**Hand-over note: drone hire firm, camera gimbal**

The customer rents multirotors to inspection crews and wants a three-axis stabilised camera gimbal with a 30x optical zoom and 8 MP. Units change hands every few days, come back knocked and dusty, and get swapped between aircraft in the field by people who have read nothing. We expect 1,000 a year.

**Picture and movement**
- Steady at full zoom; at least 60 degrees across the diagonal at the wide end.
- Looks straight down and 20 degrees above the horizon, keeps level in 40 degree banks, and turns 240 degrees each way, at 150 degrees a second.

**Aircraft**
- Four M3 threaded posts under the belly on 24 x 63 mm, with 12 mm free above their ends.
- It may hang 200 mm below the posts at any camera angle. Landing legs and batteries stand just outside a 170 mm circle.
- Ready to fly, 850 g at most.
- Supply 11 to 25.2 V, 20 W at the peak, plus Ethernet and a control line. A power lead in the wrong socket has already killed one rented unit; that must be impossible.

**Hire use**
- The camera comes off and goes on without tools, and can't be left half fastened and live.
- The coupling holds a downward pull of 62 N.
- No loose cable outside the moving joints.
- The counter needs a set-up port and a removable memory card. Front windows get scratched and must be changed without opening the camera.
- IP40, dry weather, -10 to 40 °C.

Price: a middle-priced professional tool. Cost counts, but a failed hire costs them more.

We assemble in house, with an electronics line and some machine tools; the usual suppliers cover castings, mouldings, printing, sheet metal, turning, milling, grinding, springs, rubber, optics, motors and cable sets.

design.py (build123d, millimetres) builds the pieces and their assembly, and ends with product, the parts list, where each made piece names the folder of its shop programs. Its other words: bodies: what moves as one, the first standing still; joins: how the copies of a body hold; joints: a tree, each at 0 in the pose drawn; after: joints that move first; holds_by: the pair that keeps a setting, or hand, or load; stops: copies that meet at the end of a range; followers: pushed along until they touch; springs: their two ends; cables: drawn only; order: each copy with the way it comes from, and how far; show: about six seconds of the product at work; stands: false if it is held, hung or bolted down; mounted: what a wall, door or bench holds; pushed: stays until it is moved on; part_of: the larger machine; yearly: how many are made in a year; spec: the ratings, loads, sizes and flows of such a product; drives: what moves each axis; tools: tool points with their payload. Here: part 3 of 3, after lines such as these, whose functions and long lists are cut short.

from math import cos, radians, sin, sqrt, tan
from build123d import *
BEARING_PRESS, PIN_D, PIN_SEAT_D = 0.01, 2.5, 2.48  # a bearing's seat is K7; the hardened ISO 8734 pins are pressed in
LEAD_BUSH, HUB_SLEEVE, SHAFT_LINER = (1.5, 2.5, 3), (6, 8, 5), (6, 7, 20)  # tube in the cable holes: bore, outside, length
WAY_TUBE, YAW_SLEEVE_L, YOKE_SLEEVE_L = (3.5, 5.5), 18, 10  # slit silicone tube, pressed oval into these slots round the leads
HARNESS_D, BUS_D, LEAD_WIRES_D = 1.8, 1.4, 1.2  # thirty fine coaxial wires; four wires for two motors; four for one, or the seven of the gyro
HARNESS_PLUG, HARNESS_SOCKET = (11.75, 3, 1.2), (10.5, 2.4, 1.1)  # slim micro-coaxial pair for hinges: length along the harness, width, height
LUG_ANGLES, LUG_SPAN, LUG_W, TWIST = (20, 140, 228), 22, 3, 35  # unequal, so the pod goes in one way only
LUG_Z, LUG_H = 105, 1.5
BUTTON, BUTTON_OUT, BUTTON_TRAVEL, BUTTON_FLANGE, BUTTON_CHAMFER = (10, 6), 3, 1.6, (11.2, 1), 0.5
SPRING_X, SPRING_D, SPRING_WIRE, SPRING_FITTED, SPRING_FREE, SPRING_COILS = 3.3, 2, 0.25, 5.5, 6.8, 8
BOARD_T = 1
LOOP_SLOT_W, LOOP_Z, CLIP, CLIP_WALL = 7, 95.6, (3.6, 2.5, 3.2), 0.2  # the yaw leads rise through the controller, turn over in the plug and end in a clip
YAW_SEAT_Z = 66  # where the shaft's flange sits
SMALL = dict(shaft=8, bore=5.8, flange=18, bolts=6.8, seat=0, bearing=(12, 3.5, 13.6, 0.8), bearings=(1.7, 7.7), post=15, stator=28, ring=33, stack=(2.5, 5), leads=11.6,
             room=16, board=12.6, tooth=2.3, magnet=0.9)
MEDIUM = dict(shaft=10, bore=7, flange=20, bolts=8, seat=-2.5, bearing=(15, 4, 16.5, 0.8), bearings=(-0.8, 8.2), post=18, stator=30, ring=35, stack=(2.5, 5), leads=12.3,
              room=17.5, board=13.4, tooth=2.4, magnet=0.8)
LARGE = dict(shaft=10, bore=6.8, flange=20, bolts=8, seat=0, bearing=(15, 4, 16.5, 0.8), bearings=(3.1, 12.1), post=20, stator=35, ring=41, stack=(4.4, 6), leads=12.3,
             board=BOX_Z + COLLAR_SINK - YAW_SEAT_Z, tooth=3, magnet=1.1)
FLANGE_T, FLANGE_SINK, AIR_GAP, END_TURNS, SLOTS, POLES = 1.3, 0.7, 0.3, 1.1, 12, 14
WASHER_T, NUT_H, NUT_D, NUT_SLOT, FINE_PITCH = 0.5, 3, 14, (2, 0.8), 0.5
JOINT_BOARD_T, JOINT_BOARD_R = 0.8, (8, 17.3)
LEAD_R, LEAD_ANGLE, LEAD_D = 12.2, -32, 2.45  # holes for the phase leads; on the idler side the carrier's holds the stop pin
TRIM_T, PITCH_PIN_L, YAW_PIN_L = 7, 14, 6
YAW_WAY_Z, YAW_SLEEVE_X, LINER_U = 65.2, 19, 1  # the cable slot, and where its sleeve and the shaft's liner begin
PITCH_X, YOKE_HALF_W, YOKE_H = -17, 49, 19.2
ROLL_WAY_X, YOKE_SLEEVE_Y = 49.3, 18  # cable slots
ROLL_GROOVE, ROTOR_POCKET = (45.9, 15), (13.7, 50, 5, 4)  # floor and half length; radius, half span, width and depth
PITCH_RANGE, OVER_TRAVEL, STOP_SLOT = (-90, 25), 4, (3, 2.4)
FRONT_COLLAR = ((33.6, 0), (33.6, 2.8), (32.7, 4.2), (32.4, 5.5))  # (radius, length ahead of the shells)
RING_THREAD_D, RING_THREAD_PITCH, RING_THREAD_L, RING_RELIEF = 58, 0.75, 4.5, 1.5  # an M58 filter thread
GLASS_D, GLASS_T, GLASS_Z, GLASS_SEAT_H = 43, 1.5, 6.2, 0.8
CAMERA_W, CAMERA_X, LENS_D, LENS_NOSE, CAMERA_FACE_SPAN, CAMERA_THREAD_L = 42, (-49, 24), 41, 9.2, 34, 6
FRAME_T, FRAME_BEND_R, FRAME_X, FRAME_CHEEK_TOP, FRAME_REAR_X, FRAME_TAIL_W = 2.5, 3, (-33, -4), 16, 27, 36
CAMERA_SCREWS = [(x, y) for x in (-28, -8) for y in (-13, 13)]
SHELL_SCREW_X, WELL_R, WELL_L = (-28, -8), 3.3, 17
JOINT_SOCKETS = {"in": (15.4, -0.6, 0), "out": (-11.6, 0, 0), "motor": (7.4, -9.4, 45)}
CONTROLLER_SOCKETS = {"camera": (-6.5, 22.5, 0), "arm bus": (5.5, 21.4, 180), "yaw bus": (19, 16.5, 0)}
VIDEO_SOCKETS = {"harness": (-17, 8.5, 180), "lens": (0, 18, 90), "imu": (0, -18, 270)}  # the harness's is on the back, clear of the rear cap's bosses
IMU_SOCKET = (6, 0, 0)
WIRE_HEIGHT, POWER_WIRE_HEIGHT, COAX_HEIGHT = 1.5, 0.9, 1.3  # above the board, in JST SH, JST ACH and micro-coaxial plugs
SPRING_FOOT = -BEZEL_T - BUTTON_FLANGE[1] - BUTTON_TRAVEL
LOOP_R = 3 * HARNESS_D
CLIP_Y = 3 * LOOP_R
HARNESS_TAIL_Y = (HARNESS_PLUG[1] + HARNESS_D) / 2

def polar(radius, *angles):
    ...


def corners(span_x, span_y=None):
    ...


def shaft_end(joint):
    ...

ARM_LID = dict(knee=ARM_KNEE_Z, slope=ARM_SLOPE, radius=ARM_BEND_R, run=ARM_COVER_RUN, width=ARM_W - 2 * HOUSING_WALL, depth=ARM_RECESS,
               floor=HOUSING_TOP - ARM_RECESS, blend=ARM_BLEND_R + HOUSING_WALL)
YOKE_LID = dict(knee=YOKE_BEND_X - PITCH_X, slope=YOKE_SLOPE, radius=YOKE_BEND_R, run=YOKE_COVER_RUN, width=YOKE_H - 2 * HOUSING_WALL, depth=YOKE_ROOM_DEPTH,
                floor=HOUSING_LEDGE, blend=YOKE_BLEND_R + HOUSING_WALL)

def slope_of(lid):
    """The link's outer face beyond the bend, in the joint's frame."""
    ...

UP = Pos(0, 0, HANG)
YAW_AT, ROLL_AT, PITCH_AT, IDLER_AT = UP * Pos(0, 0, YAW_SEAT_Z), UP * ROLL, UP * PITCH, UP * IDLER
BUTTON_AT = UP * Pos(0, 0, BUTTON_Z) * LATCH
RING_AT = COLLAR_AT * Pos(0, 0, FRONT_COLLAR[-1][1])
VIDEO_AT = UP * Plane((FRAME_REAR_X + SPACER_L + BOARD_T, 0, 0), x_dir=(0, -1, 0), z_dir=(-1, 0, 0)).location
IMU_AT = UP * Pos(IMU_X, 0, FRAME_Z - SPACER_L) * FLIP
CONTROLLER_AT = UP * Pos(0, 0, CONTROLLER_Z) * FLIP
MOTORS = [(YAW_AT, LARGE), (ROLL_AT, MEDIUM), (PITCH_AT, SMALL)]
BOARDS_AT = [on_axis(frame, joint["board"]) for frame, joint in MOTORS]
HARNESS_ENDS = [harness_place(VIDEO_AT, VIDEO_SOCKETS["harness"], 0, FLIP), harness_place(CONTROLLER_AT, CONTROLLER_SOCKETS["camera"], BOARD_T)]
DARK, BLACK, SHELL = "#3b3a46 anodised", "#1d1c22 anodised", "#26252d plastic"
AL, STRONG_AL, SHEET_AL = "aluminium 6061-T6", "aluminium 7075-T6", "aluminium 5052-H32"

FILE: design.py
MADE = {
    "Upper plate": (AL, DARK), "Lower plate": (AL, DARK), "Damper": ("silicone", "black rubber"),
    "Socket": (AL, DARK), "Socket cap": (AL, DARK), "Bezel": (AL, DARK), "Button": (AL, "#6c6a78 anodised"), "Button spring": ("stainless steel 304", "stainless steel"),
    "Plug": (STRONG_AL, DARK), "Box lid": (AL, DARK), "Box base": (AL, DARK), "Card cover": ("silicone", "black rubber"),
    "Yaw collar": (AL, DARK), "Yaw cup": (AL, DARK), "Yaw shaft": ("stainless steel 420", "stainless steel"), "Yaw nut": ("brass C360", "brass"),
    "Stop ring": ("brass C260", "brass"), "Yaw arm": (STRONG_AL, DARK), "Arm cover": (SHEET_AL, DARK),
    "Roll carrier": (AL, "aluminium"), "Roll shaft": ("stainless steel 420", "stainless steel"), "Roll nut": ("brass C360", "brass"),
    "Carrier": (AL, "aluminium"), "Shaft": ("stainless steel 420", "stainless steel"), "Nut": ("brass C360", "brass"),
    "Long bearing spacer": (AL, "aluminium"), "Short bearing spacer": (AL, "aluminium"),  # of the posts' metal, so that heat leaves the preload as it is
    "Yoke": (STRONG_AL, DARK), "Pitch cover": (SHEET_AL, DARK), "Trim weight": ("brass C360", "brass"), "Pitch hub": (AL, BLACK),
    "Camera frame": (SHEET_AL, "aluminium"), "Upper shell": ("PC-ABS", SHELL), "Lower shell": ("PC-ABS", SHELL), "Rear cap": ("PC-ABS", SHELL),
    "Front collar": (AL, DARK), "Lens ring": (AL, "#2c2b34 anodised"), "Glass gasket": ("foam", "black rubber"),
    **{name + " board": ("FR4", "green plastic") for name in ("Port", "Contact", "Controller", "Joint", "Video", "IMU")},
}
FOLDERS = {**{name: name.lower().replace(" ", "_") for name in MADE}, "Roll nut": "yaw_nut"}


def thread(male, d, pitch, z0, z1):
    return [{"male": male, "d": d, "pitch": pitch, "from": [0, 0, z0], "to": [0, 0, z1]}]


THREADS = {
    **{name: thread(True, joint["shaft"], FINE_PITCH, shaft_end(joint), shaft_end(joint) - NUT_H - 0.2) for name, joint in (("Yaw shaft", LARGE), ("Roll shaft", MEDIUM), ("Shaft", SMALL))},
    **{name: thread(False, joint["shaft"], FINE_PITCH, 0, NUT_H) for name, joint in (("Yaw nut", LARGE), ("Roll nut", MEDIUM), ("Nut", SMALL))},
    "Front collar": thread(True, RING_THREAD_D, RING_THREAD_PITCH, FRONT_COLLAR[-1][1] + RING_THREAD_L, FRONT_COLLAR[-1][1] + RING_RELIEF),
    "Lens ring": thread(False, RING_THREAD_D, RING_THREAD_PITCH, 0, RING_THREAD_L),
}


def bought(name, finish, material=None, grams=None, **more):
    return {"bought": name, "finish": finish, **({"material": material} if material else {}), **({"grams": grams} if grams else {}), **more}


def sunk_16(length=4):
    return bought(f"countersunk socket screw M1.6x{length}", "blackened steel", "steel",
                  threads=[{"male": True, "d": 1.6, "pitch": 0.35, "from": [0, 0, -0.8], "to": [0, 0, -length]}])


def steel_screw(name):
    return bought(name, "blackened steel")


def hard_pin(length):
    return bought(f"dowel pin ISO 8734 {PIN_D}x{length}, hardened", "steel", "bearing steel 100Cr6")


def sleeve(bore, outside, length, how=""):
    return bought(f"silicone tube {bore}x{outside}, {length} long{how}", "black rubber", "silicone")


# From 9 V the phase current peaks at 1.3 A, with 7 ohm between the leads; times the motor's constant that is its peak torque, and it then takes 9 W, or 1 A from the bus.
# At its rated torque a motor takes 4 W or less.
PEAK_AMPS, YAW_NM_PER_AMP, NM_PER_AMP = 1.3, 0.115, 0.07
YAW_MOTOR, ROLL_MOTOR, MOTOR = (f"frameless gimbal motor {size}, 12N14P, 7 ohm, {constant} N m/A, 9 V {PEAK_AMPS} A"
                                for size, constant in ((3506, YAW_NM_PER_AMP), (3005, NM_PER_AMP), (2805, NM_PER_AMP)))
# Class MC5 has 0.013 to 0.020 of radial play, of which some is left in the aluminium seats in the cold.
LARGE_BEARING, SMALL_BEARING = (f"flanged ball bearing {size}, radial play MC5" for size in ("F6700ZZ 10x15x4", "MF128ZZ 8x12x3.5"))
ZOOM = "30x zoom camera block with brass inserts, 8 MP, 9 V 3 W"
BOUGHT = {
    "Socket screw": steel_screw("ISO7380 M2.5x6"), "Cap screw": steel_screw("ISO7045 M1.6x5"), "Bezel screw": sunk_16(),
    "Spring contacts": bought("spring contact block with rolling ball tips, 12 ways in a row at 2 mm, 2 A a pin", "brass", "brass", 0.8),
    "Latch switch": bought("detector switch, normally closed, side lever with 1.8 mm of travel that opens it at 0.4, surface mount", "black plastic", "plastic", 0.1),
    "O-ring": bought("ORING 36x1", "black rubber", "silicone"),  # 40 Shore A, squeezed by a fifth
    "Yaw cable sleeve": sleeve(*WAY_TUBE, YAW_SLEEVE_L, ", slit"), "Yoke cable sleeve": sleeve(*WAY_TUBE, YOKE_SLEEVE_L, ", slit"),
    "Hub cable sleeve": sleeve(*HUB_SLEEVE), "Lead bush": sleeve(*LEAD_BUSH),
    "Yaw shaft liner": bought("PTFE tube {}x{}, {} long, slit".format(*SHAFT_LINER), "white plastic", "PTFE"),
    "Harness socket": bought("micro-coaxial receptacle, 30 ways in two rows, friction lock, surface mount", "black plastic", "plastic", 0.05),
    "Harness plug": bought("micro-coaxial plug, 30 ways, slim, on the finished harness with its wires taped along it", "stainless steel", "plastic", 0.15),
    "Stacking header": bought("pin header 2x6 at 1.27 mm, surface mount, 1 A a pin", "black plastic", "plastic", 0.3),
    "Stacking socket": bought("socket strip 2x6 at 1.27 mm, surface mount, 1 A a pin", "black plastic", "plastic", 0.2),
    "Cable clip": bought("surface-mount cable clip for 3 mm, tinned", "stainless steel", "phosphor bronze"),
    "Contact board screw": steel_screw("ISO7045 M1.6x4"), "Plug screw": steel_screw("ISO10642 M2x5"), "Controller screw": steel_screw("ISO7045 M2x4"),
    "USB socket": bought("USB-C receptacle, 16 pins", "stainless steel", "stainless steel", 0.7),
    "Card socket": bought("microSD socket, push-pull, 1.42 high", "stainless steel", "stainless steel", 0.4),
    "Box screw": steel_screw("ISO10642 M2x12"), "Collar screw": steel_screw("ISO7045 M2x5"),
    "Yaw stator": bought(YAW_MOTOR, "copper", "steel", 29),
    "Yaw rotor": bought(YAW_MOTOR, "steel", "steel", 13),
    "Roll stator": bought(ROLL_MOTOR, "copper", "steel", 17),
    "Roll rotor": bought(ROLL_MOTOR, "steel", "steel", 7.5),
    **{f"{axis} bearing {ring} ring": bought(LARGE_BEARING, "steel", "steel", grams) for axis in ("Yaw", "Roll") for ring, grams in (("inner", 0.8), ("outer", 1.3))},
    "Yaw shaft screw": sunk_16(), **{f"{axis} shim": bought("shim ring 10x12x0.5", "steel", "steel") for axis in ("Yaw", "Roll")},
    "Yaw stop pin": hard_pin(YAW_PIN_L), "Arm screw": steel_screw("ISO10642 M2x10"), "Arm cover screw": sunk_16(), "Carrier screw": sunk_16(),
    "Stator": bought(MOTOR, "copper", "steel", 16),
    "Rotor": bought(MOTOR, "steel", "steel", 7),
    "Bearing inner ring": bought(SMALL_BEARING, "steel", "steel", 0.5),
    "Bearing outer ring": bought(SMALL_BEARING, "steel", "steel", 0.7),
    "Shaft screw": sunk_16(), "Shim": bought("shim ring 8x10x0.5", "steel", "steel"),
    "Encoder magnet": bought("ring magnet 15x12x2.5, NdFeB, magnetised across", "steel", "steel", 1.2),
    "Joint board screw": steel_screw("ISO7045 M1.6x4"), "Pitch cover screw": {**sunk_16(), "finish": "steel"},
    "Pitch stop pin": hard_pin(PITCH_PIN_L), "Hub screw": steel_screw("ISO10642 M2x6"),
    "Zoom block": bought(ZOOM, "black plastic", "PC", 120, threads=[
        *[{"male": False, "d": 2, "pitch": 0.4, "from": [CAMERA_X[0], y, z], "to": [CAMERA_X[0] + CAMERA_THREAD_L, y, z]} for y, z in corners(CAMERA_FACE_SPAN)],
        *[{"male": False, "d": 2, "pitch": 0.4, "from": [x, y, -CAMERA_W / 2], "to": [x, y, CAMERA_THREAD_L - CAMERA_W / 2]} for x, y in CAMERA_SCREWS + [(x, 0) for x in SHELL_SCREW_X]]]),
    "Front lens": bought(ZOOM, "#6b4a6e plastic", "glass", 11), "Camera screw": steel_screw("ISO7045 M2x6"),
    "Video processor": bought("video processor, BGA 13x13, 1.2 V 1.2 W", "black plastic", "plastic", 0.6),
    "Thermal pad": bought("thermal pad 13x13x4.5, 5 W/mK", "grey rubber", "silicone", 1.8),
    "Spacer": bought("spacer 2.2x4x5", "aluminium", "aluminium"), "Spacer screw": steel_screw("ISO7045 M2x8"),
    "Shell screw": steel_screw("ISO7045 M2x8"), "Rear cap screw": steel_screw("ISO7045 M2x4"), "Front collar screw": steel_screw("ISO7045 M2x6"),
    "Front glass": bought("coated optical window 43x1.5", "clear", "glass", 5.4),
}


def copies(name, *numbers):
    return [f"{name}-{n}" for n in numbers]


def run(name, last, first=1):
    return copies(name, *range(first, last + 1))


def point(frame, x=0, y=0, z=0):
    return [round(v, 3) for v in (frame * Pos(x, y, z)).position]


def heading(frame, way):
    return [round(v, 3) for v in ((frame * Pos(*way)).position - frame.position).normalized()]


def route(body, frame, *stops):
    """Points of a cable, each (x, y, z, direction) in a frame."""
    return [[body, point(frame, *stop[:3]), heading(frame, stop[3])] for stop in stops]


def plug_in(body, frame, socket, thickness, way, height=WIRE_HEIGHT):
    """A cable's end at a socket's mouth; way is 1 where it leaves and -1 where it arrives."""
    x, y, angle = socket
    return route(body, frame, (x, y, thickness + height, [way * v for v in (*polar(1, angle)[0], 0)]))


def harness_tail(body, end, way):
    return route(body, end, (HARNESS_PLUG[0] / 2, HARNESS_TAIL_Y, COAX_HEIGHT, way))


def joint_plug(body, board, socket, way):
    return plug_in(body, board, socket, JOINT_BOARD_T, way, POWER_WIRE_HEIGHT)


X, Y, Z, BACK_X, BACK_Y, DOWN = (1, 0, 0), (0, 1, 0), (0, 0, 1), (-1, 0, 0), (0, -1, 0), (0, 0, -1)


def along_slope(body, frame, lid, y, depth, *runs):
    return route(body, frame * slope_of(lid), *[(s, y, -depth, BACK_X) for s in runs])


def over_the_loop(x):
    """From the clip up through the controller's slot, over in the plug, and down on the yaw axis."""
    return route("base", UP, (x, -CLIP_Y, LOOP_Z - LOOP_R, Y), (x, -2 * LOOP_R, LOOP_Z, Z), (x, -LOOP_R, LOOP_Z + LOOP_R, Y), (x, 0, LOOP_Z, DOWN))


def down_the_arm(y):
    """From the yaw shaft through the cup into the arm's channel."""
    under = YAW_SEAT_Z - 1.6
    return (route("yaw", UP, (0, y, under + LOOP_R, DOWN), (LOOP_R, y, under, X), (YAW_SLEEVE_X, y, YAW_WAY_Z, X), (YAW_SLEEVE_X + YAW_SLEEVE_L, y, YAW_WAY_Z, X))
            + along_slope("yaw", ROLL_AT, ARM_LID, -y, 3, 38, 4))


def round_the_yoke(side, y, frame):
    """From the roll shaft under its flange and through the yoke's bar into the channel of one arm."""
    under, way = ROLL_GROOVE[0] + 1.1, (0, side, 0)
    return (route("roll", UP, (under + LOOP_R, side * y, 0, BACK_X), (under, side * (y + LOOP_R), 0, way), (ROLL_WAY_X, side * YOKE_SLEEVE_Y, 0, way),
                  (ROLL_WAY_X, side * (YOKE_SLEEVE_Y + YOKE_SLEEVE_L), 0, way))
            + along_slope("roll", frame, YOKE_LID, 0, 4.6, 39.8, 6))


def cable(d, finish, through):
    return {"d": d, "finish": finish, "through": through}


def phase_leads(body, frame, joint, board):
    """A motor's three wires, from its coils through the post's flange and the board to their socket."""
    (x, y), (sx, sy, angle) = polar(joint["leads"], LEAD_ANGLE)[0], JOINT_SOCKETS["motor"]
    start, leads = sum(joint["stack"]) + END_TURNS, []
    for pin in (-1, 0, 1):
        (dx, dy), (px, py) = polar(0.35, angle + 120 * pin)[0], polar(1.2 * pin, angle + 90)[0]
        leads.append(cable(0.5, "yellow rubber", route(body, frame, (x + dx, y + dy, start, Z), (x + dx, y + dy, joint["board"], Z))
                           + joint_plug(body, board, (sx + px, sy + py, angle), -1)))
    return leads


def put(what, way=None, travel=25):
    return {"put": what if isinstance(what, list) else [what], **({"from": list(way), "travel": travel} if way else {})}


def post_group(name, core, on_post, in_lead_hole, way, bearing, outer_number, between=None):
    """A post with its stator or weight and its bearings, built aside; way points from the rotor to the board."""
    back = [-v for v in way]
    rings = [copies(bearing + " inner ring", n) + copies(bearing + " outer ring", n) for n in (outer_number, outer_number - 1)]
    steps = [put(core), *([put(on_post, back)] if on_post else []), put(in_lead_hole, way), put(rings[0], way)]
    return {"group": name, "steps": steps + ([put(between, back), put(rings[1], back)] if between else [])}


def close_joint(shim_copy, nut_copy, n, way):
    return [put(shim_copy, way), put(nut_copy, way), put(f"Encoder magnet-{n}", way), put(f"Joint board-{n}", way),
            put(run("Joint board screw", 2 * n, 2 * n - 1), way)]


ARM_SLOPE_OUT = heading(ROLL_AT * slope_of(ARM_LID), Z)
# The gimbal is built outward from the camera, along its harness. This goes through the idler's hub before the zoom block comes, is plugged into the video board,
# and lies coiled in that hub's empty cup while the barrel goes into the yoke. From there its free plug passes lengthwise through each slot and hollow piece as it
# comes, after the motor lead's plug where they share a way. The slit sleeves and the slit liner go round the leads behind the plugs, and the covers go on last.
ORDER = [
    put("Yoke-1"), put("Roll rotor-1", X),
    {"group": "zoom", "steps": [put(["Zoom block-1", "Front lens-1"])]},
    {"group": "video", "steps": [put("Video board-1"), put("Harness socket-1", X), put("Video processor-1", BACK_X), put("Thermal pad-1", BACK_X)]},
    {"group": "window", "steps": [put("Lens ring-1"), put("Front glass-1", X), put("Glass gasket-1", X)]},
    {"group": "camera", "steps": [
        put("Camera frame-1"), put("Pitch hub-1", BACK_Y), put("Pitch hub-2", Y), put(run("Hub screw", 3), BACK_Y), put(run("Hub screw", 6, 4), Y), put("Rotor-1", BACK_Y),
        put("Hub cable sleeve-1", Y), put("@zoom", Z, 50), put(run("Camera screw", 4), DOWN),
        put(run("Spacer", 4), X), put("@video", X), put(run("Spacer screw", 4), X), put("Harness plug-1", X),
        put(run("Spacer", 6, 5), DOWN), put("IMU board-1", DOWN), put(run("Spacer screw", 6, 5), DOWN),
        put("Lower shell-1", DOWN, 45), put(run("Shell screw", 2), DOWN), put("Upper shell-1", Z, 45), put("Rear cap-1", X), put(run("Rear cap screw", 2), X, 35),
        put("Front collar-1", BACK_X), put(run("Front collar screw", 4), BACK_X), put("@window", BACK_X)]},
    put("@camera", Z, 70),
    post_group("pitch motor", "Carrier-1", "Stator-1", "Lead bush-3", BACK_Y, "Bearing", 2, "Short bearing spacer-1"),
    put("Shaft-1", BACK_Y), put(run("Shaft screw", 8, 5), BACK_Y), put("@pitch motor", BACK_Y), put(run("Carrier screw", 6, 4), BACK_Y), *close_joint("Shim-1", "Nut-1", 3, BACK_Y),
    post_group("idler", "Carrier-2", "Trim weight-1", "Pitch stop pin-1", Y, "Bearing", 3),
    put("Shaft-2", Y), put(run("Shaft screw", 12, 9), Y), put("@idler", Y), put(run("Carrier screw", 9, 7), Y),
    put("Yoke cable sleeve-1", BACK_Y, 35), put("Yoke cable sleeve-2", Y, 35), put("Roll shaft-1", X), put(run("Shaft screw", 4), X),
    post_group("roll post", "Roll carrier-1", None, "Lead bush-2", X, "Roll bearing", 2, "Long bearing spacer-2"),

    {"group": "arm", "steps": [put("Yaw cup-1"), put("Yaw stop pin-1", Z), put("Yaw rotor-1", Z), put("Yaw arm-1", X), put(run("Arm screw", 2), DOWN),
                               put("@roll post", X), put(run("Carrier screw", 3), X), put("Roll stator-1", BACK_X)]},
    put("@arm", X, 30), *close_joint("Roll shim-1", "Roll nut-1", 2, X),
    put("Yaw cable sleeve-1", X, 35), put("Yaw shaft-1", Z), put(run("Yaw shaft screw", 4), Z), put("Yaw shaft liner-1", Z), put("Stop ring-1", Z),
    post_group("yaw motor", "Yaw collar-1", "Yaw stator-1", "Lead bush-1", Z, "Yaw bearing", 2, "Long bearing spacer-1"),
    put("@yaw motor", Z), *close_joint("Yaw shim-1", "Yaw nut-1", 1, Z),
    put("Box base-1", Z), put(run("Collar screw", 4), Z),
    {"group": "controller", "steps": [put("Controller board-1"), put(["USB socket-1", "Card socket-1", "Harness socket-2", "Cable clip-1"], DOWN), put("Stacking socket-1", Z)]},
    {"group": "lid", "steps": [put("Box lid-1"), put("Plug-1", Z), put(run("Plug screw", 4), DOWN), put("O-ring-1", Z), put("@controller", DOWN), put(run("Controller screw", 4), DOWN),
                               put("Card cover-1", X), put("Harness plug-2", DOWN)]},
    put("@lid", Z), put(run("Box screw", 4), Z),  # the leads are plugged in under the lifted lid, and their slack is drawn up through the plug as it comes down
    {"group": "contacts", "steps": [put("Contact board-1"), put("Stacking header-1", DOWN)]},
    put("@contacts", Z), put(run("Contact board screw", 2), Z),
    put("Pitch cover-1", BACK_Y), put(run("Pitch cover screw", 4), BACK_Y), put("Pitch cover-2", Y), put(run("Pitch cover screw", 8, 5), Y),
    put("Arm cover-1", X), put(run("Arm cover screw", 2), X), put(run("Arm cover screw", 4, 3), ARM_SLOPE_OUT),
    {"group": "ports", "steps": [put("Port board-1"), put(["Spring contacts-1", "Latch switch-1"], DOWN)]},
    {"group": "socket", "steps": [put("Socket-1"), put("@ports", Z), put("Socket cap-1", Z), put(run("Cap screw", 3), Z)]},
    {**put("@socket", Z), "turn": {"at": point(UP), "axis": Z, "angle": TWIST}},
    put(run("Button spring", 2), BACK_Y), put("Button-1", BACK_Y), put("Bezel-1", BACK_Y), put(run("Bezel screw", 2), BACK_Y),
    put("Lower plate-1", Z), put(run("Socket screw", 4), Z), put(run("Damper", 4), Z), put("Upper plate-1", Z),
]

BODIES = {
    "mount": ["Upper plate-1"],
    "button": ["Button-1"],
    "base": ["Plug-1", "O-ring-1", "Contact board-1", "Stacking header-1", *run("Contact board screw", 2), "Box lid-1", "Card cover-1", *run("Plug screw", 4), "Controller board-1",
             "USB socket-1", "Card socket-1", "Stacking socket-1", "Cable clip-1", *run("Controller screw", 4), "Box base-1", *run("Box screw", 4), "Yaw collar-1", *run("Collar screw", 4),
             "Yaw stator-1", *run("Yaw bearing outer ring", 2), "Lead bush-1", "Joint board-1", *run("Joint board screw", 2), "Harness socket-2", "Harness plug-2"],
    "yaw": ["Yaw cup-1", "Yaw rotor-1", *run("Yaw bearing inner ring", 2), "Long bearing spacer-1", "Yaw shaft-1", "Yaw shaft liner-1", *run("Yaw shaft screw", 4),
            "Yaw shim-1", "Yaw nut-1", "Encoder magnet-1", "Yaw stop pin-1", "Yaw arm-1", *run("Arm screw", 2), "Arm cover-1", *run("Arm cover screw", 4), "Roll carrier-1",
            *run("Carrier screw", 3), "Roll stator-1", *run("Roll bearing outer ring", 2), "Yaw cable sleeve-1", "Lead bush-2", "Joint board-2", *run("Joint board screw", 4, 3)],
    "stop ring": ["Stop ring-1"],
    "roll": ["Yoke-1", "Roll rotor-1", "Roll shaft-1", *run("Shaft screw", 4), *run("Roll bearing inner ring", 2), "Long bearing spacer-2", "Roll shim-1", "Roll nut-1",
             "Encoder magnet-2", *run("Carrier", 2), *run("Carrier screw", 9, 4), "Stator-1", *run("Bearing outer ring", 3), "Joint board-3", *run("Joint board screw", 6, 5),
             *run("Pitch cover", 2), *run("Pitch cover screw", 8), "Pitch stop pin-1", "Trim weight-1", *run("Yoke cable sleeve", 2), "Lead bush-3"],
    "camera": ["Camera frame-1", *run("Pitch hub", 2), *run("Hub screw", 6), "Rotor-1", *run("Shaft", 2), *run("Shaft screw", 12, 5), *run("Bearing inner ring", 3),
               "Short bearing spacer-1", "Shim-1", "Nut-1", "Encoder magnet-3", "Hub cable sleeve-1", "Zoom block-1", "Front lens-1", *run("Camera screw", 4),
               "Video board-1", "Video processor-1", "Thermal pad-1", "Harness socket-1", "Harness plug-1",
               "IMU board-1", *run("Spacer", 6), *run("Spacer screw", 6), "Lower shell-1", *run("Shell screw", 2), "Upper shell-1", "Rear cap-1", *run("Rear cap screw", 2),
               "Front collar-1", *run("Front collar screw", 4), "Glass gasket-1", "Front glass-1", "Lens ring-1"],
}

# Every screw in metal and the tightened ring nuts get threadlocker too, and the bearings' outer rings retaining compound; neither is listed as a join
JOINS = [
    ["Yaw stator-1", "Yaw collar-1", "glue"], ["Yaw rotor-1", "Yaw cup-1", "glue"], ["Roll stator-1", "Roll carrier-1", "glue"], ["Roll rotor-1", "Yoke-1", "glue"],
    ["Stator-1", "Carrier-1", "glue"], ["Rotor-1", "Pitch hub-1", "glue"], ["Trim weight-1", "Carrier-2", "glue"], ["Front glass-1", "Lens ring-1", "glue"],
    ["Glass gasket-1", "Front glass-1", "glue"], ["Thermal pad-1", "Video processor-1", "glue"],  # the gasket is self-adhesive and the pad only tacky
    *[[f"Encoder magnet-{n}", nut_copy, "glue"] for n, nut_copy in enumerate(("Yaw nut-1", "Roll nut-1", "Nut-1"), 1)],
    *[[ring, "Yaw collar-1", "press"] for ring in run("Yaw bearing outer ring", 2)],
    *[[ring, "Roll carrier-1", "press"] for ring in run("Roll bearing outer ring", 2)],
    *[[ring, f"Carrier-{k // 2 + 1}", "press"] for k, ring in enumerate(run("Bearing outer ring", 3))],
    ["Yaw stop pin-1", "Yaw cup-1", "press"], ["Pitch stop pin-1", "Carrier-2", "press"], ["Pitch stop pin-1", "Trim weight-1", "press"],
    *[[f"Lead bush-{n}", post, "press"] for n, post in enumerate(("Yaw collar-1", "Roll carrier-1", "Carrier-1"), 1)],
    ["Yaw shaft liner-1", "Yaw shaft-1", "press"], ["Yaw cable sleeve-1", "Yaw arm-1", "press"], ["Hub cable sleeve-1", "Pitch hub-2", "press"],
    *[[tube, "Yoke-1", "press"] for tube in run("Yoke cable sleeve", 2)],
    ["Spring contacts-1", "Port board-1", "solder"], ["Latch switch-1", "Port board-1", "solder"], ["Stacking header-1", "Contact board-1", "solder"], ["Video processor-1", "Video board-1", "solder"],
    *[[part, "Controller board-1", "solder"] for part in ("USB socket-1", "Card socket-1", "Stacking socket-1", "Harness socket-2", "Cable clip-1")],
    ["Harness socket-1", "Video board-1", "solder"], *[[f"Harness plug-{n}", f"Harness socket-{n}", "press"] for n in (1, 2)],  # a finger presses each plug into its friction lock
    *[[ball, plate, "snap"] for ball in run("Damper", 4) for plate in ("Lower plate-1", "Upper plate-1")],
    ["Card cover-1", "Box lid-1", "snap"],
]

# Supply: 11 to 25.2 V from the aircraft, 20 W at the peak (1.8 A), comes in at the port board with Ethernet and the control line, on three plugs of different widths.
#   It passes the port board's slow 2.5 A fuse and a transistor, held on through two switches in series: one that only a pod that is turned home closes,
#   and the latch switch, which opens unless the button is out; then the spring contacts (two pins a pole), the contact board and
#   the stacking header to the controller board's reverse diode and surge clamp.
# 9 V, 3 A for the motors (step-down converter on the controller), on leads of four wires (9 V, ground, data, enable) with 2 A plugs: one to the yaw joint board (1 A),
#   one through the yaw shaft to the roll board (2 A), and from there one to the pitch board (1 A). So the leads would carry all three motors' peaks, though the controller never allows these at once.
#   Each joint board has the three-phase driver (1 A, 2 A at the peak) of its motor, which the phase leads reach, a shunt for its current, its own 3.3 V, and the encoder's
#   sensor beside the ring magnet. By the shunts' readings the controller limits the three currents together from the start,
#   to what camera and boards leave of the pod's 20 W, and it ends a peak after half a second.
#   There are no brakes and no stop button: the controller's enable wire cuts all three drivers on overcurrent, stall, low voltage or watchdog.
#   The encoders read one turn: at power-up yaw runs slowly to its hard stop, at a fifth of its rated torque, to learn which turn it is in.
# 3.3 V for the controller and the card has a converter of its own.
# 9 V, 0.8 A for the camera (a third converter): the camera harness takes it through all three shafts to the video board, with two Ethernet pairs, a serial line,
#   the memory card's four-bit bus and the gyro's own lines. The video board makes 3.3 V and 1.2 V, feeds the zoom block by its flat cable, and passes the inertial
#   board's lead straight on to the harness, so the controller reads the gyro itself.
# Harness and leads come finished. The harness's plug passes hub sleeve, idler shaft, roll shaft, yaw shaft and the slots lengthwise; the motor leads' plugs have
#   only the slots and the bare roll or yaw shaft to pass, and never the idler. The wires lie loose in a PTFE braid, and take the yaw axis's twist over the
#   65 mm between the clip on the controller and the sleeve in the cup, which both grip them; the loop gives the length that the twist takes up.
CABLES = [
    cable(LEAD_WIRES_D, "red rubber", plug_in("base", CONTROLLER_AT, CONTROLLER_SOCKETS["yaw bus"], BOARD_T, 1, POWER_WIRE_HEIGHT) + route("base", UP, (24, -9, 88, Y))
          + joint_plug("base", BOARDS_AT[0], JOINT_SOCKETS["in"], -1)),
    cable(BUS_D, "red rubber", plug_in("base", CONTROLLER_AT, CONTROLLER_SOCKETS["arm bus"], BOARD_T, 1, POWER_WIRE_HEIGHT) + over_the_loop(1) + down_the_arm(-1)
          + route("yaw", ROLL_AT, (25, 0.6, 16.4, BACK_X)) + joint_plug("yaw", BOARDS_AT[1], JOINT_SOCKETS["in"], -1)),
    cable(LEAD_WIRES_D, "red rubber", joint_plug("yaw", BOARDS_AT[1], JOINT_SOCKETS["out"], 1) + route("yaw", ROLL_AT, (-4.2, 0.9, 17.4, X), (-0.2, 0.9, 13.4, DOWN))
          + round_the_yoke(-1, 0.9, PITCH_AT) + joint_plug("roll", BOARDS_AT[2], JOINT_SOCKETS["in"], -1)),
    cable(HARNESS_D, "blue rubber", harness_tail("base", HARNESS_ENDS[1], X) + over_the_loop(-0.8) + down_the_arm(0.8)
          + route("yaw", ROLL_AT, (19, -2, 17.4, BACK_X), (LOOP_R, -0.6, 17.4, BACK_X), (0, -0.6, 17.4 - LOOP_R, DOWN)) + round_the_yoke(1, 0.6, IDLER_AT)
          + route("roll", IDLER_AT, (16, 0, 17.2, BACK_X), (LOOP_R, 0, 17.2, BACK_X), (0, 0, 17.2 - LOOP_R, DOWN))
          + route("camera", IDLER_AT, (-1.2, 0, LOOP_R - 6.8, DOWN), (LOOP_R - 1.2, 0, -6.8, X))
          + route("camera", UP, (FRAME_REAR_X + 1.2, 23.4, VIDEO_SOCKETS["harness"][1] + HARNESS_TAIL_Y, X)) + harness_tail("camera", HARNESS_ENDS[0], BACK_X)),
    *[lead for body, (frame, joint), board in zip(("base", "yaw", "roll"), MOTORS, BOARDS_AT) for lead in phase_leads(body, frame, joint, board)],
    cable(0.3, "white rubber", route("camera", UP, (CAMERA_X[1], 0, 19.5, X), (FRAME_REAR_X, 0, 20.4, X)) + plug_in("camera", VIDEO_AT, VIDEO_SOCKETS["lens"], BOARD_T, -1)),
    cable(LEAD_WIRES_D, "black rubber", plug_in("camera", IMU_AT, IMU_SOCKET, BOARD_T, 1) + route("camera", UP, (FRAME_REAR_X - 4, 0, -27, (1, 0, 0.5)))
          + plug_in("camera", VIDEO_AT, VIDEO_SOCKETS["imu"], BOARD_T, -1)),
]

product = {
    "name": "Three-axis zoom camera gimbal",
    "yearly": 1000,
    "pieces": {**{name: {"folder": FOLDERS[name], "material": material, "finish": finish, **({"threads": THREADS[name]} if name in THREADS else {})}
                  for name, (material, finish) in MADE.items()}, **BOUGHT},
    "bodies": BODIES,
    "joins": JOINS,
    "joints": [  # the controller ends the three ranges; the hard stops lie beyond, at 274 of yaw, 57 of roll, and -95 and 30 of pitch
        {"name": "yaw", "type": "hinge", "on": "base", "moves": "yaw", "at": point(YAW_AT, z=9), "axis": Z, "range": [-270, 270]},
        {"name": "roll", "type": "hinge", "on": "yaw", "moves": "roll", "at": point(ROLL_AT, z=6), "axis": X, "range": [-45, 45]},
        {"name": "pitch", "type": "hinge", "on": "roll", "moves": "camera", "at": point(UP, PITCH_X), "axis": Y, "range": list(PITCH_RANGE)},
        {"name": "stop ring", "type": "hinge", "on": "yaw", "moves": "stop ring", "at": point(YAW_AT, z=FLANGE_T + 0.5), "axis": Z},
        {"name": "release", "type": "slide", "on": "mount", "moves": "button", "at": point(BUTTON_AT), "axis": Y, "range": [0, BUTTON_TRAVEL]},
        {"name": "bayonet", "type": "hinge", "on": "mount", "moves": "base", "at": point(UP, z=LUG_Z), "axis": Z, "range": [-TWIST, 0],
         "after": {"release": BUTTON_TRAVEL}, "holds_by": ["Button-1", "Plug-1"]},
    ],
    "followers": [{"joint": "stop ring", "between": ["Stop ring-1", "Yaw collar-1"], "pushed": True}],  # the collar's tooth holds it back until the cup's pin meets it too
    "stops": [{"joint": "release", "at": 0, "between": ["Button-1", "Bezel-1"]}, {"joint": "release", "at": BUTTON_TRAVEL, "between": ["Button-1", "Socket-1"]}],
    "springs": [{"copy": f"Button spring-{n}", "from": ["mount", point(BUTTON_AT, x, 0, SPRING_FOOT)], "to": ["button", point(BUTTON_AT, x, 0, SPRING_FOOT + SPRING_FITTED)]}
                for n, x in enumerate((-SPRING_X, SPRING_X), 1)],
    "drives": [
        {"joint": "yaw", "by": ["Yaw stator-1", "Yaw rotor-1"], "rated": 0.08, "peak": round(PEAK_AMPS * YAW_NM_PER_AMP, 2), "speed": 180},
        {"joint": "roll", "by": ["Roll stator-1", "Roll rotor-1"], "rated": 0.06, "peak": round(PEAK_AMPS * NM_PER_AMP, 2), "speed": 180},
        {"joint": "pitch", "by": ["Stator-1", "Rotor-1"], "rated": 0.06, "peak": round(PEAK_AMPS * NM_PER_AMP, 2), "speed": 180},
    ],
    "tools": [{"on": "Front glass-1", "at": point(RING_AT, z=GLASS_Z + GLASS_T), "payload_kg": 0}],  # it carries its own camera and nothing else
    "cables": CABLES,
    "order": ORDER,
    "show": [{"move": {"pitch": -90, "yaw": 60}, "seconds": 1.4}, {"move": {"pitch": 25, "yaw": -120}, "seconds": 1.8}, {"move": {"pitch": 0, "yaw": 0, "roll": 40}, "seconds": 1.2},
             {"move": {"roll": -40}, "seconds": 1}, {"move": {"roll": 0}, "seconds": 0.6}],
    "stands": False,
    "mounted": ["Upper plate-1"],
    "part_of": "multirotor drone",
    "spec": {"grams": 668, "size": [132, 100, 175], "volts": 25.2, "watts": 20, "ip": 40,
             "loads": [{"on": "Plug-1", "newtons": 62, "way": DOWN}]},
}
